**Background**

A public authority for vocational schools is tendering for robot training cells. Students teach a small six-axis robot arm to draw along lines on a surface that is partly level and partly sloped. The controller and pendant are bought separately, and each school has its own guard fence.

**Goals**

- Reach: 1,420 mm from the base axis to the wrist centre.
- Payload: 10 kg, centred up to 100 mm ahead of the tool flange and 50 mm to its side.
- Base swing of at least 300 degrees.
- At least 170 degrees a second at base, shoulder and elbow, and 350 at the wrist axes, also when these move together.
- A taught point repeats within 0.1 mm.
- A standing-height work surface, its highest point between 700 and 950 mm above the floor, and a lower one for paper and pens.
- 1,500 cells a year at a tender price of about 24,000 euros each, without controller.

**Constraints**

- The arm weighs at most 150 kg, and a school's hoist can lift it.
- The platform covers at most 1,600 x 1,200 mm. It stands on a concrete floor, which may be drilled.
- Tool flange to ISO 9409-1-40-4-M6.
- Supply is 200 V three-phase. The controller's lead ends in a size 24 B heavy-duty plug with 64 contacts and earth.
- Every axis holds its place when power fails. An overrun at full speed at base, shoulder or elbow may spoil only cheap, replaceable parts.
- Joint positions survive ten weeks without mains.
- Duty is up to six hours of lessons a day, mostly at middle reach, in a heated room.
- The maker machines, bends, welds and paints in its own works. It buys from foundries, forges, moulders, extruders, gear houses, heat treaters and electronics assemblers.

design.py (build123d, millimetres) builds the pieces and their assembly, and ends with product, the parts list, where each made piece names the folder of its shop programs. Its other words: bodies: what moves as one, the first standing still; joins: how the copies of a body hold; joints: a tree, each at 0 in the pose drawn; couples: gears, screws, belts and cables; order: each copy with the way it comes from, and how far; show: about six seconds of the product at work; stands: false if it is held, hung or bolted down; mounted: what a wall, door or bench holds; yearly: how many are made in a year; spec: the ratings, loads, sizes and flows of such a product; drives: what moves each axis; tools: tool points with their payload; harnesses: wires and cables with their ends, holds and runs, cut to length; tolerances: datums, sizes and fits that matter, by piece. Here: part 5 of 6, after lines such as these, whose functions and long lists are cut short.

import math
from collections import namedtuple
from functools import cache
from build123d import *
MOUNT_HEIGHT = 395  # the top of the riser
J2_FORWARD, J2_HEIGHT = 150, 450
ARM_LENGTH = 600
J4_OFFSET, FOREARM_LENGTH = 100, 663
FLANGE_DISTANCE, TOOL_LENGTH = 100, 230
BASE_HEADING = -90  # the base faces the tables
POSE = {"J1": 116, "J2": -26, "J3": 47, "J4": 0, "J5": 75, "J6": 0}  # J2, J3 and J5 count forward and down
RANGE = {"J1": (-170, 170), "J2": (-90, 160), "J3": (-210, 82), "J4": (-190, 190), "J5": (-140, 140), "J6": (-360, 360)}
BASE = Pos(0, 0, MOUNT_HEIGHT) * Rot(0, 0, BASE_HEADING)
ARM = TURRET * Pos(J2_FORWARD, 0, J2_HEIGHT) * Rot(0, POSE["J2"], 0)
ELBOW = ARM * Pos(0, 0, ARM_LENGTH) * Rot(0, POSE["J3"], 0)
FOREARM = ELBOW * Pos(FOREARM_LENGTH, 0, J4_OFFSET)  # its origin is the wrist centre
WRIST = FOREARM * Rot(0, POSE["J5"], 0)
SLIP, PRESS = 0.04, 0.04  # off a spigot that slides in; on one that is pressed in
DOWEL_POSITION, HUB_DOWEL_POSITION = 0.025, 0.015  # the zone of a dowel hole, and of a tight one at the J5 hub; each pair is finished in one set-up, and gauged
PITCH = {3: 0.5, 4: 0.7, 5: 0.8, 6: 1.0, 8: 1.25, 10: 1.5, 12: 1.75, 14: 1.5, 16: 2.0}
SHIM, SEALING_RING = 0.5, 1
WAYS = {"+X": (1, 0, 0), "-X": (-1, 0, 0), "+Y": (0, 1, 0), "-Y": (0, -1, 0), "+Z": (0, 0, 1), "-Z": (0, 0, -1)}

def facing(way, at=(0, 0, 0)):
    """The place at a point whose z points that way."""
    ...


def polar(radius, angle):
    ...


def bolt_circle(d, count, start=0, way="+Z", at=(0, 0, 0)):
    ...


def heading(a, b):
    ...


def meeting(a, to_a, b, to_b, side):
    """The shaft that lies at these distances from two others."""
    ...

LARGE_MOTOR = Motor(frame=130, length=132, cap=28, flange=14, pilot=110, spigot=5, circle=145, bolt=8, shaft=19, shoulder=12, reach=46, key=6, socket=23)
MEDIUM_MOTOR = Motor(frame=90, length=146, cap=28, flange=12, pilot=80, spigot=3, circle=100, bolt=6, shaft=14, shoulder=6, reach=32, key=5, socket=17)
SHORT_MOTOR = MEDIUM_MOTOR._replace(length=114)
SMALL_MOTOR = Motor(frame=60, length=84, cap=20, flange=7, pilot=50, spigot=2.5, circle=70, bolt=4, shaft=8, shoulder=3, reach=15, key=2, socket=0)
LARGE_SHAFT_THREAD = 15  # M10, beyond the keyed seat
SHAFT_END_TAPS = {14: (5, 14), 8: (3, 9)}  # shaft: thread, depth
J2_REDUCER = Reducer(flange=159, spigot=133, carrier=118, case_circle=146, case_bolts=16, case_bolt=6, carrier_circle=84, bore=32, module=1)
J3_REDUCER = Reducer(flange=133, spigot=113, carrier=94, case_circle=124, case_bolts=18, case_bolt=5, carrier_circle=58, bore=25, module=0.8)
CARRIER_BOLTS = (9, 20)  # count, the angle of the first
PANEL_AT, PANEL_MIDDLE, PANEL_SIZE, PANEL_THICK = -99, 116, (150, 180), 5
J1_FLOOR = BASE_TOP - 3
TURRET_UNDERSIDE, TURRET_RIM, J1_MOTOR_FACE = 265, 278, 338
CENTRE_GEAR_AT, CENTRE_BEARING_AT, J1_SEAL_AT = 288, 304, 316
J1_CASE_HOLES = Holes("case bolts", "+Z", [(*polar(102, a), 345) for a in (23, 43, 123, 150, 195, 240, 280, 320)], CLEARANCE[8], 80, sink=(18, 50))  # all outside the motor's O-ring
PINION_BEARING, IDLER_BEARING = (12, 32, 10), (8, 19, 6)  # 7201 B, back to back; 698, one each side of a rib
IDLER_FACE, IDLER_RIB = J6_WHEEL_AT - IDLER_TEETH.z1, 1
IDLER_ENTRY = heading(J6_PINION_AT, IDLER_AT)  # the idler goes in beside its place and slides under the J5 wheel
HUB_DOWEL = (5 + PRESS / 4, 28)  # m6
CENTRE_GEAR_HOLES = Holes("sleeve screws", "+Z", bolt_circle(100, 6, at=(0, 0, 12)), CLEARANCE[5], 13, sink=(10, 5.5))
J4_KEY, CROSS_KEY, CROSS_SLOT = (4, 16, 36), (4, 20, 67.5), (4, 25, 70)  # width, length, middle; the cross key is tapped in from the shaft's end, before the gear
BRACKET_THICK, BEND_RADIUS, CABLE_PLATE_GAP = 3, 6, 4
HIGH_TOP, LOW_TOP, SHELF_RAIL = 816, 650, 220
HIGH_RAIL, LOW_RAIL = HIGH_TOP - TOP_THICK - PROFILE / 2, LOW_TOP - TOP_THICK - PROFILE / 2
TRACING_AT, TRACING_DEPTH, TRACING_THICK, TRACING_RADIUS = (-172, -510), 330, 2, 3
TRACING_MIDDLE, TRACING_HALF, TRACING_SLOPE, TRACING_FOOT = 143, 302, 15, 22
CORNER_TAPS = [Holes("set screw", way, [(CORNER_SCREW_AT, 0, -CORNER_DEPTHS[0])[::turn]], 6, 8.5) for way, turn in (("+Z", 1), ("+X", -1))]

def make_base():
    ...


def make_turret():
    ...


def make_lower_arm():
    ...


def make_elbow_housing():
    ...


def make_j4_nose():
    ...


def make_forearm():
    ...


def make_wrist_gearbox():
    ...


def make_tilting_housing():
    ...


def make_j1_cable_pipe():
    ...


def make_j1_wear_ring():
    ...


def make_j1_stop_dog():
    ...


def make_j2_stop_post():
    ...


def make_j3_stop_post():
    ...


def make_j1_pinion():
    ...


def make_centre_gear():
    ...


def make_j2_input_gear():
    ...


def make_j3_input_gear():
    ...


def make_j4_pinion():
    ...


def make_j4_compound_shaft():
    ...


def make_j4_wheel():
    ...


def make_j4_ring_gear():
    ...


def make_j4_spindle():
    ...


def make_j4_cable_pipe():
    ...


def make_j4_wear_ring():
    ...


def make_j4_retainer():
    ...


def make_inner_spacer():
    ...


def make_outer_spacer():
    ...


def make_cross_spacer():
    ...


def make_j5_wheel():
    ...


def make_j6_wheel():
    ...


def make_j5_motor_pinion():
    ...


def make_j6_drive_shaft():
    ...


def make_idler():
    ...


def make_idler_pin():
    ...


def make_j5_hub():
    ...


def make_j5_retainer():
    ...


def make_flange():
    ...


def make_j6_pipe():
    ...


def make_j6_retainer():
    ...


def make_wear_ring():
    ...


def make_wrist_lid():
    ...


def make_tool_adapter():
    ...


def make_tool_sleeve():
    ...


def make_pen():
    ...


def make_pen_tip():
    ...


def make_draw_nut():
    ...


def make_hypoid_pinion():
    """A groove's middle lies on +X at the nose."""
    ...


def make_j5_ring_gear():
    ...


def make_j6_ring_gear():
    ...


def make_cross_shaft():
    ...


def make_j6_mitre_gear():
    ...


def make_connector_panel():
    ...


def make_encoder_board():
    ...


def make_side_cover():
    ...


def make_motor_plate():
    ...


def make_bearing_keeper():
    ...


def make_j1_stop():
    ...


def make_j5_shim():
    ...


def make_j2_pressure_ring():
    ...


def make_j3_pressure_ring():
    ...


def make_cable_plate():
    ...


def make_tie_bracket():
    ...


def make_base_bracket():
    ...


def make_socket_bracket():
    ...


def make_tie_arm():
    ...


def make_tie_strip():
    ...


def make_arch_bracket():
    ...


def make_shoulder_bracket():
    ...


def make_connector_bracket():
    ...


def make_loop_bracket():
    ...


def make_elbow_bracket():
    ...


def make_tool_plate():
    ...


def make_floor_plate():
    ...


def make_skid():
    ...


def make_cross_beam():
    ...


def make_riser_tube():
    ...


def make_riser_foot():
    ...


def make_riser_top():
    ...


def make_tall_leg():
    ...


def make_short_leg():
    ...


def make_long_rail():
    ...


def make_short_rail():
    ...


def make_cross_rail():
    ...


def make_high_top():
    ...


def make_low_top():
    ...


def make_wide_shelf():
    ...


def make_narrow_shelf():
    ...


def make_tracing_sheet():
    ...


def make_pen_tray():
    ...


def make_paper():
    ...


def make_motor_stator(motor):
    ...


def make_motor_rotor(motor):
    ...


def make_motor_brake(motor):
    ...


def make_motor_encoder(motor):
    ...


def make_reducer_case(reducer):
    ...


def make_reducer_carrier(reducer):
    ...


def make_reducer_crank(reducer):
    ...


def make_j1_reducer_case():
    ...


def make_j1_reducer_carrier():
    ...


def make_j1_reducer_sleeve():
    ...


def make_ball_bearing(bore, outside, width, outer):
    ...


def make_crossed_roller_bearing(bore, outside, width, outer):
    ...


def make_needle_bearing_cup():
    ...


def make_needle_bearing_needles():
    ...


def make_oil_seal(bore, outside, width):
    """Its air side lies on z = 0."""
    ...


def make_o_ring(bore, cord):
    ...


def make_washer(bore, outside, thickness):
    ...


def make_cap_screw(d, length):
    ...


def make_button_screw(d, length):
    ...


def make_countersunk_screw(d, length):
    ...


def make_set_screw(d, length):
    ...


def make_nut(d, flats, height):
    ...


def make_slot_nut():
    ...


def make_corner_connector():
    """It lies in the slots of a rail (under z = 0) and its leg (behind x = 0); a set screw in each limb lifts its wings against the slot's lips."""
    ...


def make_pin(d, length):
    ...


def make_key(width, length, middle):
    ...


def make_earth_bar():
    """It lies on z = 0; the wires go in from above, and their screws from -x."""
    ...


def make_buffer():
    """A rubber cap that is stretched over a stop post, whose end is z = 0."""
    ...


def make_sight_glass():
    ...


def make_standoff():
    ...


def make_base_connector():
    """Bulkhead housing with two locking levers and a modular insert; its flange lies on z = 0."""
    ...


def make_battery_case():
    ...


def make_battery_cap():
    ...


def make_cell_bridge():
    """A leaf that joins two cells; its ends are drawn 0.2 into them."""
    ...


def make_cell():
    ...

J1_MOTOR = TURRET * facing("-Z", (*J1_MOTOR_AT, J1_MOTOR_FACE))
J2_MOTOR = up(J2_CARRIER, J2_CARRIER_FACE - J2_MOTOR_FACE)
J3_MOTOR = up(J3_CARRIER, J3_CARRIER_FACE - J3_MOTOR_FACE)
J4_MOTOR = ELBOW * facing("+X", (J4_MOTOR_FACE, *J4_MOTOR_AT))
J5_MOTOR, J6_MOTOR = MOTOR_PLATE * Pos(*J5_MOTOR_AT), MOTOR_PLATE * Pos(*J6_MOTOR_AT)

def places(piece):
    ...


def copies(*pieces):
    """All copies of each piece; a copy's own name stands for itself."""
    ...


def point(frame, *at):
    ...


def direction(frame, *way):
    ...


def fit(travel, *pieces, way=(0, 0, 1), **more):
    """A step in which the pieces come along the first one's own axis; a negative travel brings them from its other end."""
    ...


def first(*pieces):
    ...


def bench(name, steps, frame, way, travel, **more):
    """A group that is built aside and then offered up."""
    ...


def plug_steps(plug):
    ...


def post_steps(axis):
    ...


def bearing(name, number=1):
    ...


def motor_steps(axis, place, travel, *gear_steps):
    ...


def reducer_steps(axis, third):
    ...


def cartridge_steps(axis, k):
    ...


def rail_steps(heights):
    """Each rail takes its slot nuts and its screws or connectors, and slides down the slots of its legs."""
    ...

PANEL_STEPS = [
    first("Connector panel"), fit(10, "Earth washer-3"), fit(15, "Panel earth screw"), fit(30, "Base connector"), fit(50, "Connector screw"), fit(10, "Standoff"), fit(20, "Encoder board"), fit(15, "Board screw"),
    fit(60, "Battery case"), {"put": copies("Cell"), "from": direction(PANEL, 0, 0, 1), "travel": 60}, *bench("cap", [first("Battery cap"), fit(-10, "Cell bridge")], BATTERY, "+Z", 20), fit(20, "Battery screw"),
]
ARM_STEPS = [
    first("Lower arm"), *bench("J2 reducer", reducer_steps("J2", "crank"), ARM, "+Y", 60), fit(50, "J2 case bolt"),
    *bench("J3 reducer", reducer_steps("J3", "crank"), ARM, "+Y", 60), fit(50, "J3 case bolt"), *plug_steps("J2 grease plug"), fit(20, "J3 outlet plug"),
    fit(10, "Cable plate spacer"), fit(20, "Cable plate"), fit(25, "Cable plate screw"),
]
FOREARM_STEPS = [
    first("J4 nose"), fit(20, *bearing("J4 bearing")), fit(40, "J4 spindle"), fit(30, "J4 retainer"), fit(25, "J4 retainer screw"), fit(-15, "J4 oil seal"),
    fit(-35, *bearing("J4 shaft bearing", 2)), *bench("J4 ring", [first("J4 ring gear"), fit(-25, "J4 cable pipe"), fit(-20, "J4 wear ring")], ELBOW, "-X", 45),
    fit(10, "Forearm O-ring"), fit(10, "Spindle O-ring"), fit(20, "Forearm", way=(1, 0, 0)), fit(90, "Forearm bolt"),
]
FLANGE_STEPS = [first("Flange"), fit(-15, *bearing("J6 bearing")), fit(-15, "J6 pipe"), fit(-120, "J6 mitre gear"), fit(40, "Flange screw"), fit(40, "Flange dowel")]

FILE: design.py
WRIST_STEPS = [
    first("Wrist gearbox"), *bench("pinions", [first("Bearing keeper"), *cartridge_steps("J6", 2), *cartridge_steps("J5", 1)], FOREARM, "-X", 125), fit(45, "Keeper screw"),
    {"group": "idler", "steps": [first("Idler"), fit(-15, *bearing("Idler bearing")), fit(15, "Idler spacer"), fit(15, *bearing("Idler bearing", 2)), fit(-20, "Idler pin")]},
    {"put": ["@idler"], "path": [direction(FOREARM, -1.9, 0, 0), direction(FOREARM, 0, *polar(7, IDLER_ENTRY)), direction(FOREARM, -35, 0, 0)]}, fit(20, "Idler washer"), fit(40, "Idler screw"),
    *bench("J5 hub", [first("J5 hub"), fit(35, "J5 hub dowel"), fit(-35, *bearing("J5 bearing")), fit(30, "J5 shim"), fit(30, "J5 ring gear")], FOREARM, "+Y", 45),
    fit(20, "J5 retainer"), fit(20, "J5 retainer screw"), fit(-20, "J5 oil seal"), fit(-15, *bearing("Mitre bearing")), fit(-55, "Cross spacer"), fit(50, *bearing("Cross shaft bearing")),
    fit(20, "Wrist dowel"), fit(-25, "Motor plate"), fit(25, "Motor plate screw"),
    *motor_steps("J5", J5_MOTOR, 30, fit(25, "J5 motor pinion"), fit(20, "Pinion washer-1"), fit(25, "Pinion screw-1")),
    *motor_steps("J6", J6_MOTOR, 40, fit(25, "J6 drive shaft"), fit(20, "Pinion washer-2"), fit(25, "Pinion screw-2")), fit(-40, "Tie arm", way=(0, 1, 0)), fit(20, "Tie arm screw"),
]
TILT_STEPS = [
    *bench("tilting housing", [first("Tilting housing"), fit(10, "J5 hub O-ring")], WRIST, "+Y", 20), fit(70, "J5 hub bolt"),
    *bench("cross shaft", [first("Cross shaft"), fit(50, "J6 shim-1")], WRIST, "+Y", 125), fit(45, "J6 shim-2"), fit(40, "Needle bearing cup", "Needle bearing cage"),
    fit(40, "Cross key"), fit(-45, "J6 ring gear"), fit(20, "Cross shaft washer"), fit(25, "Cross shaft screw"),
    *bench("flange", FLANGE_STEPS, WRIST, "+X", 125), fit(35, "J6 retainer"), fit(30, "J6 retainer screw"), fit(-20, "J6 oil seal"), fit(-15, "J6 pipe seal"), fit(-20, "Wear ring"),
    fit(15, "Lid O-ring"), fit(15, "Wrist lid"), fit(15, "Lid screw"), *plug_steps("Vent screw"), *plug_steps("Wrist drain plug"), *plug_steps("Sight glass"),
]
ORDER = [
    first("Floor plate"), fit(20, "Tall leg", "Short leg"), fit(45, "Leg screw"), fit(-20, "Skid", way=(0, -1, 0)), fit(35, "Skid bolt"),
    fit(20, "Cross beam", way=(0, 1, 0)), fit(35, "Beam bolt"),
    *bench("riser", [first("Riser foot"), fit(20, "Riser tube"), fit(20, "Riser top")], Pos(), "+Z", 30), fit(50, "Riser bolt"),
    *bench("base", [first("Base"), fit(200, "Base bracket"), fit(200, "Base bracket screw"), fit(200, "Earth bar"), fit(200, "Earth washer-1", "Earth washer-2"), fit(200, "Earth screw")], BASE, "+Z", 30),
    fit(50, "Base bolt"), fit(30, "J1 cable pipe"), fit(130, "J1 pipe O-ring"), fit(130, "J1 carrier inner O-ring", "J1 carrier outer O-ring"),
    *bench("J1 reducer", reducer_steps("J1", "sleeve"), BASE, "+Z", 140), fit(90, "J1 carrier bolt"), fit(70, "J1 stop", way=(0, 1, 0)), fit(80, "J1 stop bolt"),
    fit(60, "Centre gear"), fit(30, "Centre gear screw"), fit(40, *bearing("Centre bearing")),
    *bench("turret", [first("Turret"), fit(70, "J1 pipe seal"), fit(40, "J1 stop dog"), *[fit(30, f"J1 grease {part}-{k}") for k in (1, 2) for part in ("plug ring", "plug")],
                      fit(25, "J2 carrier O-ring")], BASE, "+Z", 90), fit(110, "J1 case bolt"), fit(-25, "J1 wear ring"), *post_steps("J2"),
    *bench("lower arm", ARM_STEPS, ARM, "-Y", 70), fit(-40, "J2 pressure ring"), fit(70, "J2 carrier bolt"),
    *motor_steps("J2", J2_MOTOR, 130, fit(25, "Draw nut"), fit(80, "J2 input gear"), fit(55, "J2 draw bolt")),
    *motor_steps("J1", J1_MOTOR, 70, fit(-60, "J1 pinion"), fit(20, "J1 spring washer"), fit(20, "J1 pinion nut")),
    *bench("elbow", [first("Elbow housing"), fit(15, "J3 carrier O-ring"), *post_steps("J3"), *plug_steps("J3 grease plug"),
                     fit(40, "Socket bracket"), fit(100, "Connector bracket"), fit(120, "Connector bracket screw")], ELBOW, "+Y", 20), fit(-30, "J3 pressure ring"), fit(60, "J3 carrier bolt"),
    *motor_steps("J3", J3_MOTOR, 115, fit(35, "J3 input gear"), fit(90, "J3 draw bolt")),
    fit(60, "J4 pipe seal"), fit(60, *bearing("J4 shaft bearing")),
    *bench("J4 shaft", [first("J4 compound shaft"), fit(10, "J4 wheel key", way=(1, 0, 0)), fit(-55, "J4 wheel")], ELBOW, "+X", 60), fit(15, "Nose dowel"),
    *bench("forearm", FOREARM_STEPS, ELBOW, "+X", 100), fit(30, "Nose bolt"), *[fit(20, f"J4 oil {part}-{k}") for k in (1, 2) for part in ("plug ring", "plug")],
    *motor_steps("J4", J4_MOTOR, 70, fit(35, "J4 pinion"), fit(45, "J4 draw bolt")),
    *bench("wrist", WRIST_STEPS, FOREARM, "+X", 190), fit(60, "Wrist bolt"), *TILT_STEPS, fit(10, "Cover O-ring"), fit(20, "Side cover"), fit(20, "Cover screw", "Cover bolt"), *plug_steps("Wrist oil plug"),
    fit(20, "Arch bracket"), fit(20, "Turret bracket screw-1", "Turret bracket screw-2"), fit(20, "Tie bracket"), fit(20, "Turret bracket screw-3", "Turret bracket screw-4"),
    fit(20, "Shoulder bracket"), fit(30, "Shoulder bracket bolt"), fit(20, "Elbow bracket"), fit(20, "Elbow bracket screw-1", "Elbow bracket screw-2"),
    fit(20, "Loop bracket"), fit(20, "Elbow bracket screw-5", "Elbow bracket screw-6"), fit(-20, "Tie strip"), fit(20, "Elbow bracket screw-3", "Elbow bracket screw-4"),
    *bench("panel", PANEL_STEPS, BASE, "-X", 70), fit(20, "Panel screw"),
    fit(15, "Tool adapter"), fit(30, "Tool dowel"), fit(80, "Tool bolt"), fit(40, "Tool sleeve"), fit(15, "Tool plate"), fit(25, "Tool plate screw"), fit(35, "Pen"), fit(15, "Pen tip"), fit(20, "Tool set screw"),
    *rail_steps([SHELF_RAIL]), *[fit(20, screw) for screw in copies("Corner set screw")], fit(20, "Wide shelf", "Narrow shelf"), fit(20, "Shelf screw"),
    *rail_steps([LOW_RAIL, HIGH_RAIL]), fit(20, "Low top"), fit(20, "High top"), fit(30, "Top screw"), fit(20, "Tracing sheet", "Pen tray", "Paper"),
]

if __name__ == "__main__":
    assembly = Compound(children=[
        *[at * make_floor_plate() for at in places("Floor plate")],  # Floor plate
        *[at * make_skid() for at in places("Skid")],  # Skid
        *[at * make_cap_screw(6, 22) for at in places("Skid bolt")],  # Skid bolt
        *[at * make_cross_beam() for at in places("Cross beam")],  # Cross beam
        *[at * make_cap_screw(6, 22) for at in places("Beam bolt")],  # Beam bolt
        *[at * make_riser_foot() for at in places("Riser foot")],  # Riser foot
        *[at * make_riser_tube() for at in places("Riser tube")],  # Riser tube
        *[at * make_riser_top() for at in places("Riser top")],  # Riser top
        *[at * make_cap_screw(12, 40) for at in places("Riser bolt")],  # Riser bolt
        *[at * make_tall_leg() for at in places("Tall leg")],  # Tall leg
        *[at * make_short_leg() for at in places("Short leg")],  # Short leg
        *[at * make_countersunk_screw(8, 35) for at in places("Leg screw")],  # Leg screw
        *[at * make_long_rail() for at in places("Long rail")],  # Long rail
        *[at * make_short_rail() for at in places("Short rail")],  # Short rail
        *[at * make_cross_rail() for at in places("Cross rail")],  # Cross rail
        *[at * make_button_screw(8, 25) for at in places("Rail screw")],  # Rail screw
        *[at * make_corner_connector() for at in places("Corner connector")],  # Corner connector
        *[at * make_set_screw(6, 12) for at in places("Corner set screw")],  # Corner set screw
        *[at * make_slot_nut() for at in places("Slot nut")],  # Slot nut
        *[at * make_wide_shelf() for at in places("Wide shelf")],  # Wide shelf
        *[at * make_narrow_shelf() for at in places("Narrow shelf")],  # Narrow shelf
        *[at * make_button_screw(8, 12) for at in places("Shelf screw")],  # Shelf screw
        *[at * make_high_top() for at in places("High top")],  # High top
        *[at * make_low_top() for at in places("Low top")],  # Low top
        *[at * make_countersunk_screw(8, 20) for at in places("Top screw")],  # Top screw
        *[at * make_tracing_sheet() for at in places("Tracing sheet")],  # Tracing sheet
        *[at * make_pen_tray() for at in places("Pen tray")],  # Pen tray
        *[at * make_paper() for at in places("Paper")],  # Paper
        *[at * make_base() for at in places("Base")],  # Base
        *[at * make_cap_screw(16, 40) for at in places("Base bolt")],  # Base bolt
        *[at * make_j1_stop() for at in places("J1 stop")],  # J1 stop
        *[at * make_cap_screw(10, 35) for at in places("J1 stop bolt")],  # J1 stop bolt
        *[at * make_earth_bar() for at in places("Earth bar")],  # Earth bar
        *[at * make_washer(5.3, 10, 1) for at in places("Earth washer")],  # Earth washer
        *[at * make_cap_screw(5, 25) for at in places("Earth screw")],  # Earth screw
        *[at * make_cap_screw(5, 8) for at in places("Panel earth screw")],  # Panel earth screw
        *[at * make_connector_panel() for at in places("Connector panel")],  # Connector panel
        *[at * make_cap_screw(5, 12) for at in places("Panel screw")],  # Panel screw
        *[at * make_base_connector() for at in places("Base connector")],  # Base connector
        *[at * make_cap_screw(4, 10) for at in places("Connector screw")],  # Connector screw
        *[at * make_battery_case() for at in places("Battery case")],  # Battery case
        *[at * make_battery_cap() for at in places("Battery cap")],  # Battery cap
        *[at * make_cell_bridge() for at in places("Cell bridge")],  # Cell bridge
        *[at * make_cell() for at in places("Cell")],  # Cell
        *[at * make_cap_screw(5, 12) for at in places("Battery screw")],  # Battery screw
        *[at * make_standoff() for at in places("Standoff")],  # Standoff
        *[at * make_encoder_board() for at in places("Encoder board")],  # Encoder board
        *[at * make_cap_screw(3, 6) for at in places("Board screw")],  # Board screw
        *[at * make_base_bracket() for at in places("Base bracket")],  # Base bracket
        *[at * make_tie_bracket() for at in places("Tie bracket")],  # Tie bracket
        *[at * make_arch_bracket() for at in places("Arch bracket")],  # Arch bracket
        *[at * make_shoulder_bracket() for at in places("Shoulder bracket")],  # Shoulder bracket
        *[at * make_elbow_bracket() for at in places("Elbow bracket")],  # Elbow bracket
        *[at * make_loop_bracket() for at in places("Loop bracket")],  # Loop bracket
        *[at * make_connector_bracket() for at in places("Connector bracket")],  # Connector bracket
        *[at * make_socket_bracket() for at in places("Socket bracket")],  # Socket bracket
        *[at * make_tie_strip() for at in places("Tie strip")],  # Tie strip
        *[at * make_cap_screw(5, 10) for at in places("Base bracket screw")],  # Base bracket screw
        *[at * make_cap_screw(5, 10) for at in places("Turret bracket screw")],  # Turret bracket screw
        *[at * make_cap_screw(10, 16) for at in places("Shoulder bracket bolt")],  # Shoulder bracket bolt
        *[at * make_cap_screw(5, 10) for at in places("Elbow bracket screw")],  # Elbow bracket screw
        *[at * make_cap_screw(5, 16) for at in places("Connector bracket screw")],  # Connector bracket screw
        *[at * make_j1_cable_pipe() for at in places("J1 cable pipe")],  # J1 cable pipe
        *[at * make_j1_wear_ring() for at in places("J1 wear ring")],  # J1 wear ring
        *[at * make_o_ring(56.5, 2) for at in places("J1 pipe O-ring")],  # J1 pipe O-ring
        *[at * make_o_ring(120, 2) for at in places("J1 carrier inner O-ring")],  # J1 carrier inner O-ring
        *[at * make_o_ring(160, 2) for at in places("J1 carrier outer O-ring")],  # J1 carrier outer O-ring
        *[at * make_j1_reducer_carrier() for at in places("J1 reducer carrier")],  # J1 reducer carrier
        *[at * make_j1_reducer_case() for at in places("J1 reducer case")],  # J1 reducer case
        *[at * make_j1_reducer_sleeve() for at in places("J1 reducer sleeve")],  # J1 reducer sleeve
        *[at * make_oil_seal(176, 190, 7) for at in places("J1 oil seal")],  # J1 oil seal
        *[at * make_o_ring(178.8, 2) for at in places("J1 case O-ring")],  # J1 case O-ring
        *[at * make_cap_screw(10, 65) for at in places("J1 carrier bolt")],  # J1 carrier bolt
        *[at * make_centre_gear() for at in places("Centre gear")],  # Centre gear
        *[at * make_cap_screw(5, 16) for at in places("Centre gear screw")],  # Centre gear screw
        *[at * make_ball_bearing(65, 85, 10, True) for at in places("Centre bearing outer ring")],  # Centre bearing outer ring
        *[at * make_ball_bearing(65, 85, 10, False) for at in places("Centre bearing inner ring")],  # Centre bearing inner ring
        *[at * make_oil_seal(55, 72, 8) for at in places("J1 pipe seal")],  # J1 pipe seal
        *[at * make_turret() for at in places("Turret")],  # Turret
        *[at * make_cap_screw(8, 45) for at in places("J1 case bolt")],  # J1 case bolt
        *[at * make_j1_stop_dog() for at in places("J1 stop dog")],  # J1 stop dog
        *[at * make_washer(8.2, 12, SEALING_RING) for at in places("J1 grease plug ring")],  # J1 grease plug ring
        *[at * make_button_screw(8, 10) for at in places("J1 grease plug")],  # J1 grease plug
        *[at * make_motor_stator(LARGE_MOTOR) for at in places("J1 motor stator")],  # J1 motor stator
        *[at * make_motor_rotor(LARGE_MOTOR) for at in places("J1 motor rotor")],  # J1 motor rotor
        *[at * make_motor_brake(LARGE_MOTOR) for at in places("J1 motor brake")],  # J1 motor brake
        *[at * make_motor_encoder(LARGE_MOTOR) for at in places("J1 motor encoder")],  # J1 motor encoder
        *[at * make_o_ring(104, 3) for at in places("J1 motor O-ring")],  # J1 motor O-ring
        *[at * make_cap_screw(8, 30) for at in places("J1 motor bolt")],  # J1 motor bolt
        *[at * make_j1_pinion() for at in places("J1 pinion")],  # J1 pinion
        *[at * make_washer(10.2, 24, 2.2) for at in places("J1 spring washer")],  # J1 spring washer
        *[at * make_nut(10, 16, 8.4) for at in places("J1 pinion nut")],  # J1 pinion nut
        *[at * make_j2_stop_post() for at in places("J2 stop post")],  # J2 stop post
        *[at * make_buffer() for at in places("J2 buffer")],  # J2 buffer
        *[at * make_o_ring(104, 2) for at in places("J2 carrier O-ring")],  # J2 carrier O-ring
        *[at * make_reducer_case(J2_REDUCER) for at in places("J2 reducer case")],  # J2 reducer case
        *[at * make_reducer_carrier(J2_REDUCER) for at in places("J2 reducer carrier")],  # J2 reducer carrier
        *[at * make_reducer_crank(J2_REDUCER) for at in places("J2 reducer crank")],  # J2 reducer crank
        *[at * make_oil_seal(118, 128, 6) for at in places("J2 oil seal")],  # J2 oil seal
        *[at * make_o_ring(129.8, 2) for at in places("J2 case O-ring")],  # J2 case O-ring
        *[at * make_cap_screw(6, 35) for at in places("J2 case bolt")],  # J2 case bolt
        *[at * make_j2_pressure_ring() for at in places("J2 pressure ring")],  # J2 pressure ring
        *[at * make_cap_screw(10, 35) for at in places("J2 carrier bolt")],  # J2 carrier bolt
        *[at * make_motor_stator(LARGE_MOTOR) for at in places("J2 motor stator")],  # J2 motor stator
        *[at * make_motor_rotor(LARGE_MOTOR) for at in places("J2 motor rotor")],  # J2 motor rotor
        *[at * make_motor_brake(LARGE_MOTOR) for at in places("J2 motor brake")],  # J2 motor brake
        *[at * make_motor_encoder(LARGE_MOTOR) for at in places("J2 motor encoder")],  # J2 motor encoder
        *[at * make_o_ring(104, 3) for at in places("J2 motor O-ring")],  # J2 motor O-ring
        *[at * make_cap_screw(8, 30) for at in places("J2 motor bolt")],  # J2 motor bolt
        *[at * make_j2_input_gear() for at in places("J2 input gear")],  # J2 input gear
        *[at * make_draw_nut() for at in places("Draw nut")],  # Draw nut
        *[at * make_cap_screw(5, 45) for at in places("J2 draw bolt")],  # J2 draw bolt
        *[at * make_lower_arm() for at in places("Lower arm")],  # Lower arm
        *[at * make_washer(8.2, 12, SEALING_RING) for at in places("J2 grease plug ring")],  # J2 grease plug ring
        *[at * make_button_screw(8, 10) for at in places("J2 grease plug")],  # J2 grease plug
        *[at * make_set_screw(8, 10) for at in places("J3 outlet plug")],  # J3 outlet plug
        *[at * make_cable_plate() for at in places("Cable plate")],  # Cable plate
        *[at * make_washer(6.4, 12, CABLE_PLATE_GAP) for at in places("Cable plate spacer")],  # Cable plate spacer
        *[at * make_cap_screw(6, 16) for at in places("Cable plate screw")],  # Cable plate screw
        *[at * make_reducer_case(J3_REDUCER) for at in places("J3 reducer case")],  # J3 reducer case
        *[at * make_reducer_carrier(J3_REDUCER) for at in places("J3 reducer carrier")],  # J3 reducer carrier
        *[at * make_reducer_crank(J3_REDUCER) for at in places("J3 reducer crank")],  # J3 reducer crank
        *[at * make_oil_seal(94, 104, 6) for at in places("J3 oil seal")],  # J3 oil seal
        *[at * make_o_ring(109.8, 2) for at in places("J3 case O-ring")],  # J3 case O-ring
        *[at * make_cap_screw(5, 30) for at in places("J3 case bolt")],  # J3 case bolt
        *[at * make_j3_pressure_ring() for at in places("J3 pressure ring")],  # J3 pressure ring
        *[at * make_cap_screw(10, 30) for at in places("J3 carrier bolt")],  # J3 carrier bolt
        *[at * make_elbow_housing() for at in places("Elbow housing")],  # Elbow housing
        *[at * make_j3_stop_post() for at in places("J3 stop post")],  # J3 stop post
        *[at * make_buffer() for at in places("J3 buffer")],  # J3 buffer
        *[at * make_o_ring(76, 2) for at in places("J3 carrier O-ring")],  # J3 carrier O-ring
        *[at * make_motor_stator(SHORT_MOTOR) for at in places("J3 motor stator")],  # J3 motor stator
        *[at * make_motor_rotor(SHORT_MOTOR) for at in places("J3 motor rotor")],  # J3 motor rotor
        *[at * make_motor_brake(SHORT_MOTOR) for at in places("J3 motor brake")],  # J3 motor brake
        *[at * make_motor_encoder(SHORT_MOTOR) for at in places("J3 motor encoder")],  # J3 motor encoder
        *[at * make_o_ring(76, 2) for at in places("J3 motor O-ring")],  # J3 motor O-ring
        *[at * make_cap_screw(6, 20) for at in places("J3 motor bolt")],  # J3 motor bolt
        *[at * make_j3_input_gear() for at in places("J3 input gear")],  # J3 input gear
        *[at * make_cap_screw(5, 80) for at in places("J3 draw bolt")],  # J3 draw bolt
        *[at * make_motor_stator(MEDIUM_MOTOR) for at in places("J4 motor stator")],  # J4 motor stator
        *[at * make_motor_rotor(MEDIUM_MOTOR) for at in places("J4 motor rotor")],  # J4 motor rotor
        *[at * make_motor_brake(MEDIUM_MOTOR) for at in places("J4 motor brake")],  # J4 motor brake
        *[at * make_motor_encoder(MEDIUM_MOTOR) for at in places("J4 motor encoder")],  # J4 motor encoder
        *[at * make_o_ring(76, 2) for at in places("J4 motor O-ring")],  # J4 motor O-ring
        *[at * make_cap_screw(6, 20) for at in places("J4 motor bolt")],  # J4 motor bolt
        *[at * make_j4_pinion() for at in places("J4 pinion")],  # J4 pinion
        *[at * make_cap_screw(5, 35) for at in places("J4 draw bolt")],  # J4 draw bolt
        *[at * make_j4_compound_shaft() for at in places("J4 compound shaft")],  # J4 compound shaft
        *[at * make_j4_wheel() for at in places("J4 wheel")],  # J4 wheel
        *[at * make_key(*J4_KEY) for at in places("J4 wheel key")],  # J4 wheel key
        *[at * make_ball_bearing(8, 22, 7, True) for at in places("J4 shaft bearing outer ring")],  # J4 shaft bearing outer ring
        *[at * make_ball_bearing(8, 22, 7, False) for at in places("J4 shaft bearing inner ring")],  # J4 shaft bearing inner ring
        *[at * make_oil_seal(30, 40, 7) for at in places("J4 pipe seal")],  # J4 pipe seal
        *[at * make_washer(8.2, 12, SEALING_RING) for at in places("J3 grease plug ring")],  # J3 grease plug ring
        *[at * make_button_screw(8, 10) for at in places("J3 grease plug")],  # J3 grease plug
        *[at * make_washer(8.2, 12, SEALING_RING) for at in places("J4 oil plug ring")],  # J4 oil plug ring
        *[at * make_button_screw(8, 10) for at in places("J4 oil plug")],  # J4 oil plug
        *[at * make_washer(14.2, 20, SEALING_RING) for at in places("Sight glass ring")],  # Sight glass ring
        *[at * make_sight_glass() for at in places("Sight glass")],  # Sight glass
        *[at * make_j4_nose() for at in places("J4 nose")],  # J4 nose
        *[at * make_pin(5, 14) for at in places("Nose dowel")],  # Nose dowel
        *[at * make_cap_screw(6, 20) for at in places("Nose bolt")],  # Nose bolt
        *[at * make_crossed_roller_bearing(70, 100, 13, True) for at in places("J4 bearing outer ring")],  # J4 bearing outer ring
        *[at * make_crossed_roller_bearing(70, 100, 13, False) for at in places("J4 bearing inner ring")],  # J4 bearing inner ring
        *[at * make_j4_retainer() for at in places("J4 retainer")],  # J4 retainer
        *[at * make_cap_screw(4, 12) for at in places("J4 retainer screw")],  # J4 retainer screw
        *[at * make_oil_seal(84, 94, 5) for at in places("J4 oil seal")],  # J4 oil seal
        *[at * make_j4_spindle() for at in places("J4 spindle")],  # J4 spindle
        *[at * make_j4_ring_gear() for at in places("J4 ring gear")],  # J4 ring gear
        *[at * make_j4_cable_pipe() for at in places("J4 cable pipe")],  # J4 cable pipe
        *[at * make_j4_wear_ring() for at in places("J4 wear ring")],  # J4 wear ring
        *[at * make_cap_screw(6, 60) for at in places("Forearm bolt")],  # Forearm bolt
        *[at * make_o_ring(40, 2) for at in places("Forearm O-ring")],  # Forearm O-ring
        *[at * make_o_ring(67, 2) for at in places("Spindle O-ring")],  # Spindle O-ring
        *[at * make_forearm() for at in places("Forearm")],  # Forearm
        *[at * make_motor_plate() for at in places("Motor plate")],  # Motor plate
        *[at * make_countersunk_screw(4, 16) for at in places("Motor plate screw")],  # Motor plate screw
        *[at * make_pin(5, 24) for at in places("Wrist dowel")],  # Wrist dowel
        *[at * make_tie_arm() for at in places("Tie arm")],  # Tie arm
        *[at * make_cap_screw(4, 10) for at in places("Tie arm screw")],  # Tie arm screw
        *[at * make_wrist_gearbox() for at in places("Wrist gearbox")],  # Wrist gearbox
        *[at * make_cap_screw(5, 55) for at in places("Wrist bolt")],  # Wrist bolt
        *[at * make_washer(6.2, 10, SEALING_RING) for at in places("Wrist drain plug ring")],  # Wrist drain plug ring
        *[at * make_button_screw(6, 8) for at in places("Wrist drain plug")],  # Wrist drain plug
        *[at * make_motor_stator(SMALL_MOTOR) for at in places("J5 motor stator")],  # J5 motor stator
        *[at * make_motor_rotor(SMALL_MOTOR) for at in places("J5 motor rotor")],  # J5 motor rotor
        *[at * make_motor_brake(SMALL_MOTOR) for at in places("J5 motor brake")],  # J5 motor brake
        *[at * make_motor_encoder(SMALL_MOTOR) for at in places("J5 motor encoder")],  # J5 motor encoder
        *[at * make_o_ring(47, 1.5) for at in places("J5 motor O-ring")],  # J5 motor O-ring
        *[at * make_cap_screw(4, 14) for at in places("J5 motor bolt")],  # J5 motor bolt
        *[at * make_motor_stator(SMALL_MOTOR) for at in places("J6 motor stator")],  # J6 motor stator
        *[at * make_motor_rotor(SMALL_MOTOR) for at in places("J6 motor rotor")],  # J6 motor rotor
        *[at * make_motor_brake(SMALL_MOTOR) for at in places("J6 motor brake")],  # J6 motor brake
        *[at * make_motor_encoder(SMALL_MOTOR) for at in places("J6 motor encoder")],  # J6 motor encoder
        *[at * make_o_ring(47, 1.5) for at in places("J6 motor O-ring")],  # J6 motor O-ring
        *[at * make_cap_screw(4, 14) for at in places("J6 motor bolt")],  # J6 motor bolt
        *[at * make_j5_motor_pinion() for at in places("J5 motor pinion")],  # J5 motor pinion
        *[at * make_j6_drive_shaft() for at in places("J6 drive shaft")],  # J6 drive shaft
        *[at * make_washer(3.2, 10, 1) for at in places("Pinion washer")],  # Pinion washer
        *[at * make_button_screw(3, 8) for at in places("Pinion screw")],  # Pinion screw
        *[at * make_idler() for at in places("Idler")],  # Idler
        *[at * make_ball_bearing(*IDLER_BEARING, True) for at in places("Idler bearing outer ring")],  # Idler bearing outer ring
        *[at * make_ball_bearing(*IDLER_BEARING, False) for at in places("Idler bearing inner ring")],  # Idler bearing inner ring
        *[at * make_washer(8.1, 14, IDLER_RIB) for at in places("Idler spacer")],  # Idler spacer
        *[at * make_idler_pin() for at in places("Idler pin")],  # Idler pin
        *[at * make_washer(5.3, 10, 1) for at in places("Idler washer")],  # Idler washer
        *[at * make_cap_screw(5, 25) for at in places("Idler screw")],  # Idler screw
        *[at * make_hypoid_pinion() for at in places("Hypoid pinion")],  # Hypoid pinion
        *[at * make_ball_bearing(*PINION_BEARING, True) for at in places("J5 pinion bearing outer ring")],  # J5 pinion bearing outer ring
        *[at * make_ball_bearing(*PINION_BEARING, False) for at in places("J5 pinion bearing inner ring")],  # J5 pinion bearing inner ring
        *[at * make_ball_bearing(*PINION_BEARING, True) for at in places("J6 pinion bearing outer ring")],  # J6 pinion bearing outer ring
        *[at * make_ball_bearing(*PINION_BEARING, False) for at in places("J6 pinion bearing inner ring")],  # J6 pinion bearing inner ring
        *[at * make_inner_spacer() for at in places("Inner spacer")],  # Inner spacer
        *[at * make_outer_spacer() for at in places("Outer spacer")],  # Outer spacer
        *[at * make_nut(10, 16, 5) for at in places("Preload nut")],  # Preload nut
        *[at * make_j5_wheel() for at in places("J5 wheel")],  # J5 wheel
        *[at * make_j6_wheel() for at in places("J6 wheel")],  # J6 wheel
        *[at * make_washer(1.8, 3 + 2 * PRESS, 16) for at in places("Wrist wheel pin")],  # Wrist wheel pin
        *[at * make_bearing_keeper() for at in places("Bearing keeper")],  # Bearing keeper
        *[at * make_countersunk_screw(4, 16) for at in places("Keeper screw")],  # Keeper screw
        *[at * make_crossed_roller_bearing(80, 96, 8, True) for at in places("J5 bearing outer ring")],  # J5 bearing outer ring
        *[at * make_crossed_roller_bearing(80, 96, 8, False) for at in places("J5 bearing inner ring")],  # J5 bearing inner ring
        *[at * make_j5_retainer() for at in places("J5 retainer")],  # J5 retainer
        *[at * make_countersunk_screw(3, 10) for at in places("J5 retainer screw")],  # J5 retainer screw
        *[at * make_oil_seal(84, 94, 5) for at in places("J5 oil seal")],  # J5 oil seal
        *[at * make_j5_hub() for at in places("J5 hub")],  # J5 hub
        *[at * make_pin(*HUB_DOWEL) for at in places("J5 hub dowel")],  # J5 hub dowel
        *[at * make_j5_shim() for at in places("J5 shim")],  # J5 shim
        *[at * make_o_ring(53, 2) for at in places("J5 hub O-ring")],  # J5 hub O-ring
        *[at * make_j5_ring_gear() for at in places("J5 ring gear")],  # J5 ring gear
        *[at * make_cap_screw(5, 30) for at in places("J5 hub bolt")],  # J5 hub bolt
        *[at * make_tilting_housing() for at in places("Tilting housing")],  # Tilting housing
        *[at * make_washer(5.2, 9, SEALING_RING) for at in places("Vent screw ring")],  # Vent screw ring
        *[at * make_button_screw(5, 8) for at in places("Vent screw")],  # Vent screw
        *[at * make_cross_shaft() for at in places("Cross shaft")],  # Cross shaft
        *[at * make_ball_bearing(12, 28, 8, True) for at in places("Mitre bearing outer ring")],  # Mitre bearing outer ring
        *[at * make_ball_bearing(12, 28, 8, False) for at in places("Mitre bearing inner ring")],  # Mitre bearing inner ring
        *[at * make_cross_spacer() for at in places("Cross spacer")],  # Cross spacer
        *[at * make_ball_bearing(12, 24, 6, True) for at in places("Cross shaft bearing outer ring")],  # Cross shaft bearing outer ring
        *[at * make_ball_bearing(12, 24, 6, False) for at in places("Cross shaft bearing inner ring")],  # Cross shaft bearing inner ring
        *[at * make_needle_bearing_cup() for at in places("Needle bearing cup")],  # Needle bearing cup
        *[at * make_needle_bearing_needles() for at in places("Needle bearing cage")],  # Needle bearing cage
        *[at * make_washer(12.1, 18, SHIM) for at in places("J6 shim")],  # J6 shim
        *[at * make_key(*CROSS_KEY) for at in places("Cross key")],  # Cross key
        *[at * make_j6_ring_gear() for at in places("J6 ring gear")],  # J6 ring gear
        *[at * make_washer(4.3, 16, 1.5) for at in places("Cross shaft washer")],  # Cross shaft washer
        *[at * make_cap_screw(4, 10) for at in places("Cross shaft screw")],  # Cross shaft screw
        *[at * make_o_ring(91, 2) for at in places("Cover O-ring")],  # Cover O-ring
        *[at * make_side_cover() for at in places("Side cover")],  # Side cover
        *[at * make_cap_screw(5, 14) for at in places("Cover screw")],  # Cover screw
        *[at * make_cap_screw(6, 14) for at in places("Cover bolt")],  # Cover bolt
        *[at * make_washer(6.2, 10, SEALING_RING) for at in places("Wrist oil plug ring")],  # Wrist oil plug ring
        *[at * make_cap_screw(6, 8) for at in places("Wrist oil plug")],  # Wrist oil plug
        *[at * make_wrist_lid() for at in places("Wrist lid")],  # Wrist lid
        *[at * make_o_ring(53, 2) for at in places("Lid O-ring")],  # Lid O-ring
        *[at * make_cap_screw(3, 10) for at in places("Lid screw")],  # Lid screw
        *[at * make_j6_mitre_gear() for at in places("J6 mitre gear")],  # J6 mitre gear
        *[at * make_crossed_roller_bearing(50, 66, 8, True) for at in places("J6 bearing outer ring")],  # J6 bearing outer ring
        *[at * make_crossed_roller_bearing(50, 66, 8, False) for at in places("J6 bearing inner ring")],  # J6 bearing inner ring

        *[at * make_j6_retainer() for at in places("J6 retainer")],  # J6 retainer
        *[at * make_cap_screw(3, 12) for at in places("J6 retainer screw")],  # J6 retainer screw
        *[at * make_oil_seal(50, 62, 7) for at in places("J6 oil seal")],  # J6 oil seal
        *[at * make_oil_seal(25, 35, 6) for at in places("J6 pipe seal")],  # J6 pipe seal
        *[at * make_flange() for at in places("Flange")],  # Flange
        *[at * make_cap_screw(4, 25) for at in places("Flange screw")],  # Flange screw
        *[at * make_pin(6, 28) for at in places("Flange dowel")],  # Flange dowel
        *[at * make_j6_pipe() for at in places("J6 pipe")],  # J6 pipe
        *[at * make_wear_ring() for at in places("Wear ring")],  # Wear ring
        *[at * make_tool_adapter() for at in places("Tool adapter")],  # Tool adapter
        *[at * make_pin(6, 12) for at in places("Tool dowel")],  # Tool dowel
        *[at * make_cap_screw(6, 16) for at in places("Tool bolt")],  # Tool bolt
        *[at * make_tool_sleeve() for at in places("Tool sleeve")],  # Tool sleeve
        *[at * make_set_screw(6, 12) for at in places("Tool set screw")],  # Tool set screw
        *[at * make_tool_plate() for at in places("Tool plate")],  # Tool plate
        *[at * make_cap_screw(5, 16) for at in places("Tool plate screw")],  # Tool plate screw
        *[at * make_pen() for at in places("Pen")],  # Pen
        *[at * make_pen_tip() for at in places("Pen tip")],  # Pen tip
    ])


def made(folder, material, finish, **more):
    return {"folder": folder, "material": material, "finish": finish, **more}


def unit(name, material, finish, grams, **more):
    return {"bought": name, "material": material, "finish": finish, "grams": grams, **more}


def thread(male, d, at, depth):
    return {"male": male, "d": d, "pitch": PITCH[d], "from": list(at), "to": [at[0], at[1], at[2] - depth]}


def tapped(holes):
    at = holes.points[0]
    return {**thread(False, holes.d, at, 0), "to": [v - holes.depth * out for v, out in zip(at, WAYS[holes.way])]}


def shaft_end(motor):
    d, depth = SHAFT_END_TAPS[motor.shaft]
    return thread(False, d, (0, 0, motor.reach), depth)


def dowelled(holes, zone=DOWEL_POSITION):
    """The tolerances of a joint on two dowels: its face is datum A, the holes are B and C."""
    mouths = [facing(holes.way, at) for at in holes.points]
    bores = [point(mouth, 0, 0, -holes.depth / 2) for mouth in mouths]
    return {"datums": [point(mouths[0], holes.d, 0, 0), *bores], "features": [{"at": at, "size": "H7", "position": zone} for at in bores]}


def hinge(name, on, moves, place, way=1):
    """A joint about the z of a place; an axis of the robot takes its range, counted from the pose."""
    limits = {"range": [end - POSE[name] for end in RANGE[name]]} if name in RANGE else {}
    return {"name": name, "type": "hinge", "on": on, "moves": moves, "at": point(place, 0, 0, 0), "axis": direction(place, 0, 0, way), **limits}


def shaft(name, on, place, way=1):
    return hinge(name, on, name, place, way)


def couple(follows, drive, ratio, *between, **more):
    return {"follows": follows, "drive": drive, "ratio": ratio, "between": list(between), **more}


def drive(axis, rated, peak, speed, **more):
    return {"joint": axis, "by": copies(f"{axis} motor stator", f"{axis} motor rotor"), "rated": rated, "peak": peak, "speed": speed, "brake": True, **more}


def move(seconds, *angles):
    return {"move": {axis: round(angle - POSE[axis], 2) for axis, angle in zip(POSE, angles)}, "seconds": seconds}


def pen_to(seconds, x, y, lift=1, twist=0):
    """A move that brings the pen over a point of the tracing sheet, square to the sheet."""
    slope = math.copysign(TRACING_SLOPE, x) * (abs(x) > TRACING_MIDDLE)
    height = HIGH_TOP + TRACING_THICK + (abs(x) - TRACING_MIDDLE) * abs(math.tan(math.radians(slope)))
    pen = Vector(0, 0, -1).rotate(Axis.Y, -slope)
    centre = Vector(TRACING_AT[0] + x, TRACING_AT[1] + y, height) - pen * (FLANGE_DISTANCE + TOOL_LENGTH + lift)
    swivel = heading((0, 0), (centre.X, centre.Y))
    wrist = (math.hypot(centre.X, centre.Y) - J2_FORWARD, centre.Z - MOUNT_HEIGHT - J2_HEIGHT)
    elbow = meeting((0, 0), ARM_LENGTH, wrist, math.hypot(FOREARM_LENGTH, J4_OFFSET), 1)
    lean, dip = 90 - heading((0, 0), elbow), heading((0, 0), (FOREARM_LENGTH, J4_OFFSET)) - heading(elbow, wrist)
    pen = pen.rotate(Axis.Z, -swivel).rotate(Axis.Y, -dip)
    return move(seconds, swivel - BASE_HEADING, lean, dip - lean, heading((0, 0), (-pen.Z, pen.Y)), math.degrees(math.acos(pen.X)), twist)


YELLOW, BLACK, GREY, RED = "#e3c51c paint", "#1c1c1e paint", "#77797b paint", "#a8202a plastic"
ALU, DARK = "anodised aluminium", "blackened steel"
LARGE_SERVO = "AC servo motor 130 frame, 200 V, 8 N m, 5000 rpm, with shaft seal, 24 V brake and absolute encoder"
MEDIUM_SERVO = "AC servo motor 90 frame, long stack, 200 V, 3 N m, 5000 rpm, with shaft seal, 24 V brake and absolute encoder"
SHORT_SERVO = "AC servo motor 90 frame, short stack, 200 V, 2.4 N m, 5000 rpm, with shaft seal, 24 V brake and absolute encoder"
SMALL_SERVO = "AC servo motor 60 frame, 200 V, 0.65 N m, 6000 rpm, with shaft seal, 24 V brake and absolute encoder"
J1_GEARING = "hollow cycloidal reducer size 50C, 32.5 to 1, 490 N m, with main bearings"
J2_GEARING = "cycloidal reducer size 42N, 412 N m, with main bearings"
J3_GEARING = "cycloidal reducer size 25N, 245 N m, with main bearings"
NEEDLE_BEARING = "drawn cup needle bearing HK2212, 22 x 28 x 12"
PINION_BALL_BEARING = "angular contact ball bearing 7201 B, 12 x 32 x 10, flush-ground for pairing, 7.6 kN dynamic, 3.8 kN static"
BATTERY_CASE = "panel battery case for 4 C cells, 6 V, with leads"

product = {
    "name": "Six-axis training robot",
    "yearly": 1500,
    "pieces": {
        "Floor plate": made("floor_plate", "mild steel S235", GREY),
        "Skid": made("skid", "mild steel S235", GREY),
        "Skid bolt": {"bought": "ISO4762 M6x22", "finish": DARK},
        "Cross beam": made("cross_beam", "mild steel S235", GREY),
        "Beam bolt": {"bought": "ISO4762 M6x22", "finish": DARK},
        "Riser foot": made("riser_foot", "mild steel S235", BLACK),
        "Riser tube": made("riser_tube", "mild steel S235", BLACK),
        "Riser top": made("riser_top", "mild steel S235", BLACK),
        "Riser bolt": {"bought": "ISO4762 M12x40", "finish": DARK},
        "Tall leg": made("tall_leg", "aluminium 6063-T6", ALU),
        "Short leg": made("short_leg", "aluminium 6063-T6", ALU),
        "Leg screw": {"bought": "ISO10642 M8x35"},
        "Long rail": made("long_rail", "aluminium 6063-T6", ALU),
        "Short rail": made("short_rail", "aluminium 6063-T6", ALU),
        "Cross rail": made("cross_rail", "aluminium 6063-T6", ALU),
        "Rail screw": {"bought": "ISO7380 M8x25"},
        "Corner connector": unit("inner corner connector for an 8 mm slot, M6", "zinc", "zinc steel", 32, threads=[tapped(taps) for taps in CORNER_TAPS]),
        "Corner set screw": {"bought": "ISO4026 M6x12"},
        "Slot nut": unit("slot nut M8 for an 8 mm slot", "steel", "zinc steel", 8, threads=[thread(False, 8, (0, 0, 5), 5)]),
        "Wide shelf": made("wide_shelf", "aluminium 5052-H32", "polished aluminium"),
        "Narrow shelf": made("narrow_shelf", "aluminium 5052-H32", "polished aluminium"),
        "Shelf screw": {"bought": "ISO7380 M8x12"},
        "High top": made("high_top", "phenolic laminate", "black plastic"),
        "Low top": made("low_top", "phenolic laminate", "black plastic"),
        "Top screw": {"bought": "ISO10642 M8x20"},
        "Tracing sheet": made("tracing_sheet", "steel DC01", "white paint"),
        "Pen tray": made("pen_tray", "aluminium 6061-T6", ALU),
        "Paper": unit("drawing paper, 5 sheets", "paper", "white", 20, prop=True),
        "Base": made("base", "cast iron", BLACK),
        "Base bolt": {"bought": "ISO4762 M16x40", "finish": DARK},
        "J1 stop": made("j1_stop", "structural steel S355", DARK),
        "J1 stop bolt": {"bought": "ISO4762 M10x35", "finish": DARK},
        "Earth bar": unit("earth bar, 8 screw terminals for 6 mm2", "brass", "brass", 65),
        "Earth washer": unit("serrated lock washer M5, DIN 6798 A", "spring steel", "zinc steel", 0.4),
        "Earth screw": {"bought": "ISO4762 M5x25"},
        "Panel earth screw": {"bought": "ISO4762 M5x8"},
        "Connector panel": made("connector_panel", "steel DC01", BLACK),
        "Panel screw": {"bought": "ISO4762 M5x12", "finish": DARK},
        "Base connector": unit("heavy-duty bulkhead connector 24 B with levers, 64 contacts of 16 A and earth", "aluminium", "grey paint", 420),
        "Connector screw": {"bought": "ISO4762 M4x10", "finish": DARK},
        "Battery case": unit(BATTERY_CASE, "ABS", "black plastic", 90),
        "Battery cap": unit("cap for a panel case of 4 C cells", "ABS", "black plastic", 35),
        "Cell bridge": unit("double leaf battery contact for C cells", "spring steel", "nickel", 0.7, flexible=True),
        "Cell": unit("alkaline cell C (LR14) 1.5 V", "steel", "copper", 68),
        "Battery screw": {"bought": "ISO4762 M5x12", "finish": DARK},
        "Standoff": unit("hexagon standoff M3 x 8, male and female", "brass", "brass", 2, threads=[thread(True, 3, (0, 0, 0), PANEL_THICK), thread(False, 3, (0, 0, 8), 6)]),
        "Encoder board": made("encoder_board", "FR4", "green plastic"),
        "Board screw": {"bought": "ISO4762 M3x6", "finish": DARK},
        "Base bracket": made("base_bracket", "structural steel S355", "zinc steel"),
        "Tie bracket": made("tie_bracket", "structural steel S355", "zinc steel"),
        "Arch bracket": made("arch_bracket", "structural steel S355", YELLOW),
        "Shoulder bracket": made("shoulder_bracket", "structural steel S355", YELLOW),
        "Elbow bracket": made("elbow_bracket", "structural steel S355", YELLOW),
        "Loop bracket": made("loop_bracket", "structural steel S355", YELLOW),
        "Connector bracket": made("connector_bracket", "structural steel S355", BLACK),
        "Socket bracket": made("socket_bracket", "structural steel S355", BLACK),
        "Tie strip": made("tie_strip", "structural steel S355", BLACK),
        "Base bracket screw": {"bought": "ISO4762 M5x10", "finish": DARK},
        "Turret bracket screw": {"bought": "ISO4762 M5x10", "finish": DARK},
        "Shoulder bracket bolt": {"bought": "ISO4762 M10x16", "finish": DARK},
        "Elbow bracket screw": {"bought": "ISO4762 M5x10", "finish": DARK},
        "Connector bracket screw": {"bought": "ISO4762 M5x16", "finish": DARK},
        "J1 cable pipe": made("j1_cable_pipe", "steel C45", DARK),
        "J1 wear ring": made("j1_wear_ring", "PTFE", "white plastic"),
        "J1 pipe O-ring": {"bought": "ORING 56.5x2"},
        "J1 carrier inner O-ring": {"bought": "ORING 120x2"},
        "J1 carrier outer O-ring": {"bought": "ORING 160x2"},
        "J1 reducer carrier": unit(J1_GEARING, "steel", "steel", 7600),
        "J1 reducer case": unit(J1_GEARING, "steel", BLACK, 5900, threads=[thread(False, 8, (x, y, TURRET_UNDERSIDE - J1_FLOOR), 19) for x, y, _ in J1_CASE_HOLES.points]),
        "J1 reducer sleeve": unit(J1_GEARING, "steel", "steel", 1100, threads=[thread(False, 5, (x, y, CENTRE_GEAR_AT - J1_FLOOR), 12) for x, y, _ in CENTRE_GEAR_HOLES.points]),
        "J1 oil seal": unit("rotary shaft seal 176 x 190 x 7, nbr", "rubber", "black rubber", 54),
        "J1 case O-ring": {"bought": "ORING 178.8x2"},
        "J1 carrier bolt": {"bought": "ISO4762 M10x65", "finish": DARK},
        "Centre gear": made("centre_gear", "case-hardening steel 16MnCr5", "steel"),
        "Centre gear screw": {"bought": "ISO4762 M5x16", "finish": DARK},
        "Centre bearing outer ring": unit("ball bearing 6813, 65 x 85 x 10", "bearing steel", "ground steel", 75),
        "Centre bearing inner ring": unit("ball bearing 6813, 65 x 85 x 10", "bearing steel", "ground steel", 55),
        "J1 pipe seal": unit("rotary shaft seal 55 x 72 x 8, nbr", "rubber", "black rubber", 26),
        "Turret": made("turret", "aluminium A356", YELLOW),
        "J1 case bolt": {"bought": "ISO4762 M8x45", "finish": DARK},
        "J1 stop dog": made("j1_stop_dog", "alloy steel 42CrMo4", DARK),
        "J1 grease plug ring": unit("flat sealing ring DIN 7603 8 x 12 x 1, copper", "copper", "copper", 0.5),
        "J1 grease plug": {"bought": "ISO7380 M8x10", "finish": DARK},
        "J1 motor stator": unit(LARGE_SERVO, "steel", BLACK, 4800),
        "J1 motor rotor": unit(LARGE_SERVO, "steel", "steel", 1900, threads=[thread(True, 10, (0, 0, LARGE_MOTOR.reach + LARGE_SHAFT_THREAD), LARGE_SHAFT_THREAD)]),
        "J1 motor brake": unit(LARGE_SERVO, "steel", "zinc steel", 1300),
        "J1 motor encoder": unit(LARGE_SERVO, "PBT", RED, 250),
        "J1 motor O-ring": {"bought": "ORING 104x3"},
        "J1 motor bolt": {"bought": "ISO4762 M8x30", "finish": DARK},
        "J1 pinion": made("j1_pinion", "case-hardening steel 16MnCr5", "steel"),
        "J1 spring washer": unit("conical spring washer M10, DIN 6796", "spring steel", DARK, 6),
        "J1 pinion nut": {"bought": "ISO4032 M10"},
        "J2 stop post": made("j2_stop_post", "structural steel S355", DARK),
        "J2 buffer": unit("rubber end cap 25 x 36 x 35", "rubber", "black rubber", 24),
        "J2 carrier O-ring": {"bought": "ORING 104x2"},
        "J2 reducer case": unit(J2_GEARING, "steel", BLACK, 2200),
        "J2 reducer carrier": unit(J2_GEARING, "steel", "steel", 3500, threads=[thread(False, 10, at, -19) for at in bolt_circle(J2_REDUCER.carrier_circle, *CARRIER_BOLTS)]),
        "J2 reducer crank": unit(J2_GEARING, "steel", "steel", 200),
        "J2 oil seal": unit("rotary shaft seal 118 x 128 x 6, nbr", "rubber", "black rubber", 22),
        "J2 case O-ring": {"bought": "ORING 129.8x2"},
        "J2 case bolt": {"bought": "ISO4762 M6x35", "finish": DARK},
        "J2 pressure ring": made("j2_pressure_ring", "alloy steel 42CrMo4", DARK),
        "J2 carrier bolt": {"bought": "ISO4762 M10x35", "finish": DARK},
        "J2 motor stator": unit(LARGE_SERVO, "steel", BLACK, 4800),
        "J2 motor rotor": unit(LARGE_SERVO, "steel", "steel", 1900, threads=[thread(True, 10, (0, 0, LARGE_MOTOR.reach + LARGE_SHAFT_THREAD), LARGE_SHAFT_THREAD)]),
        "J2 motor brake": unit(LARGE_SERVO, "steel", "zinc steel", 1300),
        "J2 motor encoder": unit(LARGE_SERVO, "PBT", RED, 250),
        "J2 motor O-ring": {"bought": "ORING 104x3"},
        "J2 motor bolt": {"bought": "ISO4762 M8x30", "finish": DARK},
        "J2 input gear": made("j2_input_gear", "case-hardening steel 16MnCr5", "steel"),
        "Draw nut": made("draw_nut", "steel C45", DARK),
        "J2 draw bolt": {"bought": "ISO4762 M5x45", "finish": DARK},
        "Lower arm": made("lower_arm", "ductile iron", YELLOW),
        "J2 grease plug ring": unit("flat sealing ring DIN 7603 8 x 12 x 1, copper", "copper", "copper", 0.5),
        "J2 grease plug": {"bought": "ISO7380 M8x10", "finish": DARK},
        "J3 outlet plug": {"bought": "ISO4026 M8x10"},
        "Cable plate": made("cable_plate", "steel DC01", YELLOW),
        "Cable plate spacer": unit("spacer sleeve 6.4 x 12 x 4", "steel", "zinc steel", 3),
        "Cable plate screw": {"bought": "ISO4762 M6x16", "finish": DARK},
        "J3 reducer case": unit(J3_GEARING, "steel", BLACK, 1400),
        "J3 reducer carrier": unit(J3_GEARING, "steel", "steel", 2000, threads=[thread(False, 10, at, -19) for at in bolt_circle(J3_REDUCER.carrier_circle, *CARRIER_BOLTS)]),
        "J3 reducer crank": unit(J3_GEARING, "steel", "steel", 130),
        "J3 oil seal": unit("rotary shaft seal 94 x 104 x 6, nbr", "rubber", "black rubber", 18),
        "J3 case O-ring": {"bought": "ORING 109.8x2"},
        "J3 case bolt": {"bought": "ISO4762 M5x30", "finish": DARK},
        "J3 pressure ring": made("j3_pressure_ring", "alloy steel 42CrMo4", DARK),
        "J3 carrier bolt": {"bought": "ISO4762 M10x30", "finish": DARK},
        "Elbow housing": made("elbow_housing", "aluminium A356", YELLOW),
        "J3 stop post": made("j3_stop_post", "structural steel S355", DARK),
        "J3 buffer": unit("rubber end cap 25 x 36 x 35", "rubber", "black rubber", 24),
        "J3 carrier O-ring": {"bought": "ORING 76x2"},
        "J3 motor stator": unit(SHORT_SERVO, "steel", BLACK, 1400),
        "J3 motor rotor": unit(SHORT_SERVO, "steel", "steel", 600, threads=[shaft_end(MEDIUM_MOTOR)]),
        "J3 motor brake": unit(SHORT_SERVO, "steel", "zinc steel", 500),
        "J3 motor encoder": unit(SHORT_SERVO, "PBT", RED, 160),
        "J3 motor O-ring": {"bought": "ORING 76x2"},
        "J3 motor bolt": {"bought": "ISO4762 M6x20", "finish": DARK},
        "J3 input gear": made("j3_input_gear", "case-hardening steel 16MnCr5", "steel"),
        "J3 draw bolt": {"bought": "ISO4762 M5x80", "finish": DARK},
        "J4 motor stator": unit(MEDIUM_SERVO, "steel", BLACK, 1800),
        "J4 motor rotor": unit(MEDIUM_SERVO, "steel", "steel", 750, threads=[shaft_end(MEDIUM_MOTOR)]),
        "J4 motor brake": unit(MEDIUM_SERVO, "steel", "zinc steel", 500),
        "J4 motor encoder": unit(MEDIUM_SERVO, "PBT", RED, 160),
        "J4 motor O-ring": {"bought": "ORING 76x2"},
        "J4 motor bolt": {"bought": "ISO4762 M6x20", "finish": DARK},
        "J4 pinion": made("j4_pinion", "case-hardening steel 16MnCr5", "steel"),
        "J4 draw bolt": {"bought": "ISO4762 M5x35", "finish": DARK},
        "J4 compound shaft": made("j4_compound_shaft", "case-hardening steel 16MnCr5", "steel"),
        "J4 wheel": made("j4_wheel", "case-hardening steel 16MnCr5", "steel"),
        "J4 wheel key": unit("parallel key 4 x 4 x 16, DIN 6885 A", "steel", "steel", 1.9),
        "J4 shaft bearing outer ring": unit("ball bearing 608, 8 x 22 x 7", "bearing steel", "ground steel", 7),
        "J4 shaft bearing inner ring": unit("ball bearing 608, 8 x 22 x 7", "bearing steel", "ground steel", 5),
        "J4 pipe seal": unit("rotary shaft seal 30 x 40 x 7, nbr", "rubber", "black rubber", 7),
        "J3 grease plug ring": unit("flat sealing ring DIN 7603 8 x 12 x 1, copper", "copper", "copper", 0.5),
        "J3 grease plug": {"bought": "ISO7380 M8x10", "finish": DARK},
        "J4 oil plug ring": unit("flat sealing ring DIN 7603 8 x 12 x 1, copper", "copper", "copper", 0.5),
        "J4 oil plug": {"bought": "ISO7380 M8x10", "finish": DARK},
        "Sight glass ring": unit("flat gasket 14 x 20 x 1, nbr", "rubber", "black rubber", 0.2),
        "Sight glass": unit("oil sight glass M14 x 1.5", "PC", "clear", 4, threads=[thread(True, 14, (0, 0, 0), 10)]),
        "J4 nose": made("j4_nose", "aluminium A356", YELLOW),
        "Nose dowel": {"bought": "ISO2338 5x14"},
        "Nose bolt": {"bought": "ISO4762 M6x20", "finish": DARK},
        "J4 bearing outer ring": unit("crossed roller bearing 70 x 100 x 13, split outer ring, 27.7 kN static", "bearing steel", "ground steel", 200),
        "J4 bearing inner ring": unit("crossed roller bearing 70 x 100 x 13, split outer ring, 27.7 kN static", "bearing steel", "ground steel", 150),
        "J4 retainer": made("j4_retainer", "aluminium 6061-T6", YELLOW),
        "J4 retainer screw": {"bought": "ISO4762 M4x12", "finish": DARK},
        "J4 oil seal": unit("rotary shaft seal 84 x 94 x 5, nbr", "rubber", "black rubber", 13),
        "J4 spindle": made("j4_spindle", "alloy steel 42CrMo4", "steel"),
        "J4 ring gear": made("j4_ring_gear", "case-hardening steel 16MnCr5", "steel"),
        "J4 cable pipe": made("j4_cable_pipe", "steel C45", DARK),
        "J4 wear ring": made("j4_wear_ring", "PTFE", "white plastic"),
        "Forearm bolt": {"bought": "ISO4762 M6x60", "finish": DARK},
        "Forearm O-ring": {"bought": "ORING 40x2"},
        "Spindle O-ring": {"bought": "ORING 67x2"},
        "Forearm": made("forearm", "aluminium A356", YELLOW),
        "Motor plate": made("motor_plate", "aluminium 6061-T6", YELLOW),
        "Motor plate screw": {"bought": "ISO10642 M4x16", "finish": DARK},
        "Wrist dowel": {"bought": "ISO2338 5x24"},
        "Tie arm": made("tie_arm", "structural steel S355", "zinc steel"),
        "Tie arm screw": {"bought": "ISO4762 M4x10", "finish": DARK},
        "Wrist gearbox": made("wrist_gearbox", "aluminium A356", YELLOW),
        "Wrist bolt": {"bought": "ISO4762 M5x55", "finish": DARK},
        "Wrist drain plug ring": unit("flat sealing ring DIN 7603 6 x 10 x 1, copper", "copper", "copper", 0.4),
        "Wrist drain plug": {"bought": "ISO7380 M6x8", "finish": DARK},
        "J5 motor stator": unit(SMALL_SERVO, "steel", BLACK, 620),
        "J5 motor rotor": unit(SMALL_SERVO, "steel", "steel", 260, threads=[shaft_end(SMALL_MOTOR)]),
        "J5 motor brake": unit(SMALL_SERVO, "steel", "zinc steel", 260),
        "J5 motor encoder": unit(SMALL_SERVO, "PBT", RED, 70),
        "J5 motor O-ring": {"bought": "ORING 47x1.5"},
        "J5 motor bolt": {"bought": "ISO4762 M4x14", "finish": DARK},
        "J6 motor stator": unit(SMALL_SERVO, "steel", BLACK, 620),
        "J6 motor rotor": unit(SMALL_SERVO, "steel", "steel", 260, threads=[shaft_end(SMALL_MOTOR)]),
        "J6 motor brake": unit(SMALL_SERVO, "steel", "zinc steel", 260),
        "J6 motor encoder": unit(SMALL_SERVO, "PBT", RED, 70),
        "J6 motor O-ring": {"bought": "ORING 47x1.5"},
        "J6 motor bolt": {"bought": "ISO4762 M4x14", "finish": DARK},
        "J5 motor pinion": made("j5_motor_pinion", "case-hardening steel 16MnCr5", "steel"),
        "J6 drive shaft": made("j6_drive_shaft", "case-hardening steel 16MnCr5", "steel"),
        "Pinion washer": unit("large washer 3.2 x 10 x 1, hardened", "steel", DARK, 0.6),
        "Pinion screw": {"bought": "ISO7380 M3x8", "finish": DARK},
        "Idler": made("idler", "alloy steel 42CrMo4", "steel"),
        "Idler bearing outer ring": unit("ball bearing 698, 8 x 19 x 6", "bearing steel", "ground steel", 4),
        "Idler bearing inner ring": unit("ball bearing 698, 8 x 19 x 6", "bearing steel", "ground steel", 3),
        "Idler spacer": unit("shim ring 8 x 14 x 1, DIN 988", "steel", "steel", 0.8),
        "Idler pin": made("idler_pin", "steel C45", DARK),
        "Idler washer": {"bought": "ISO7089 M5"},
        "Idler screw": {"bought": "ISO4762 M5x25"},
        "Hypoid pinion": made("hypoid_pinion", "case-hardening steel 16MnCr5", "steel"),
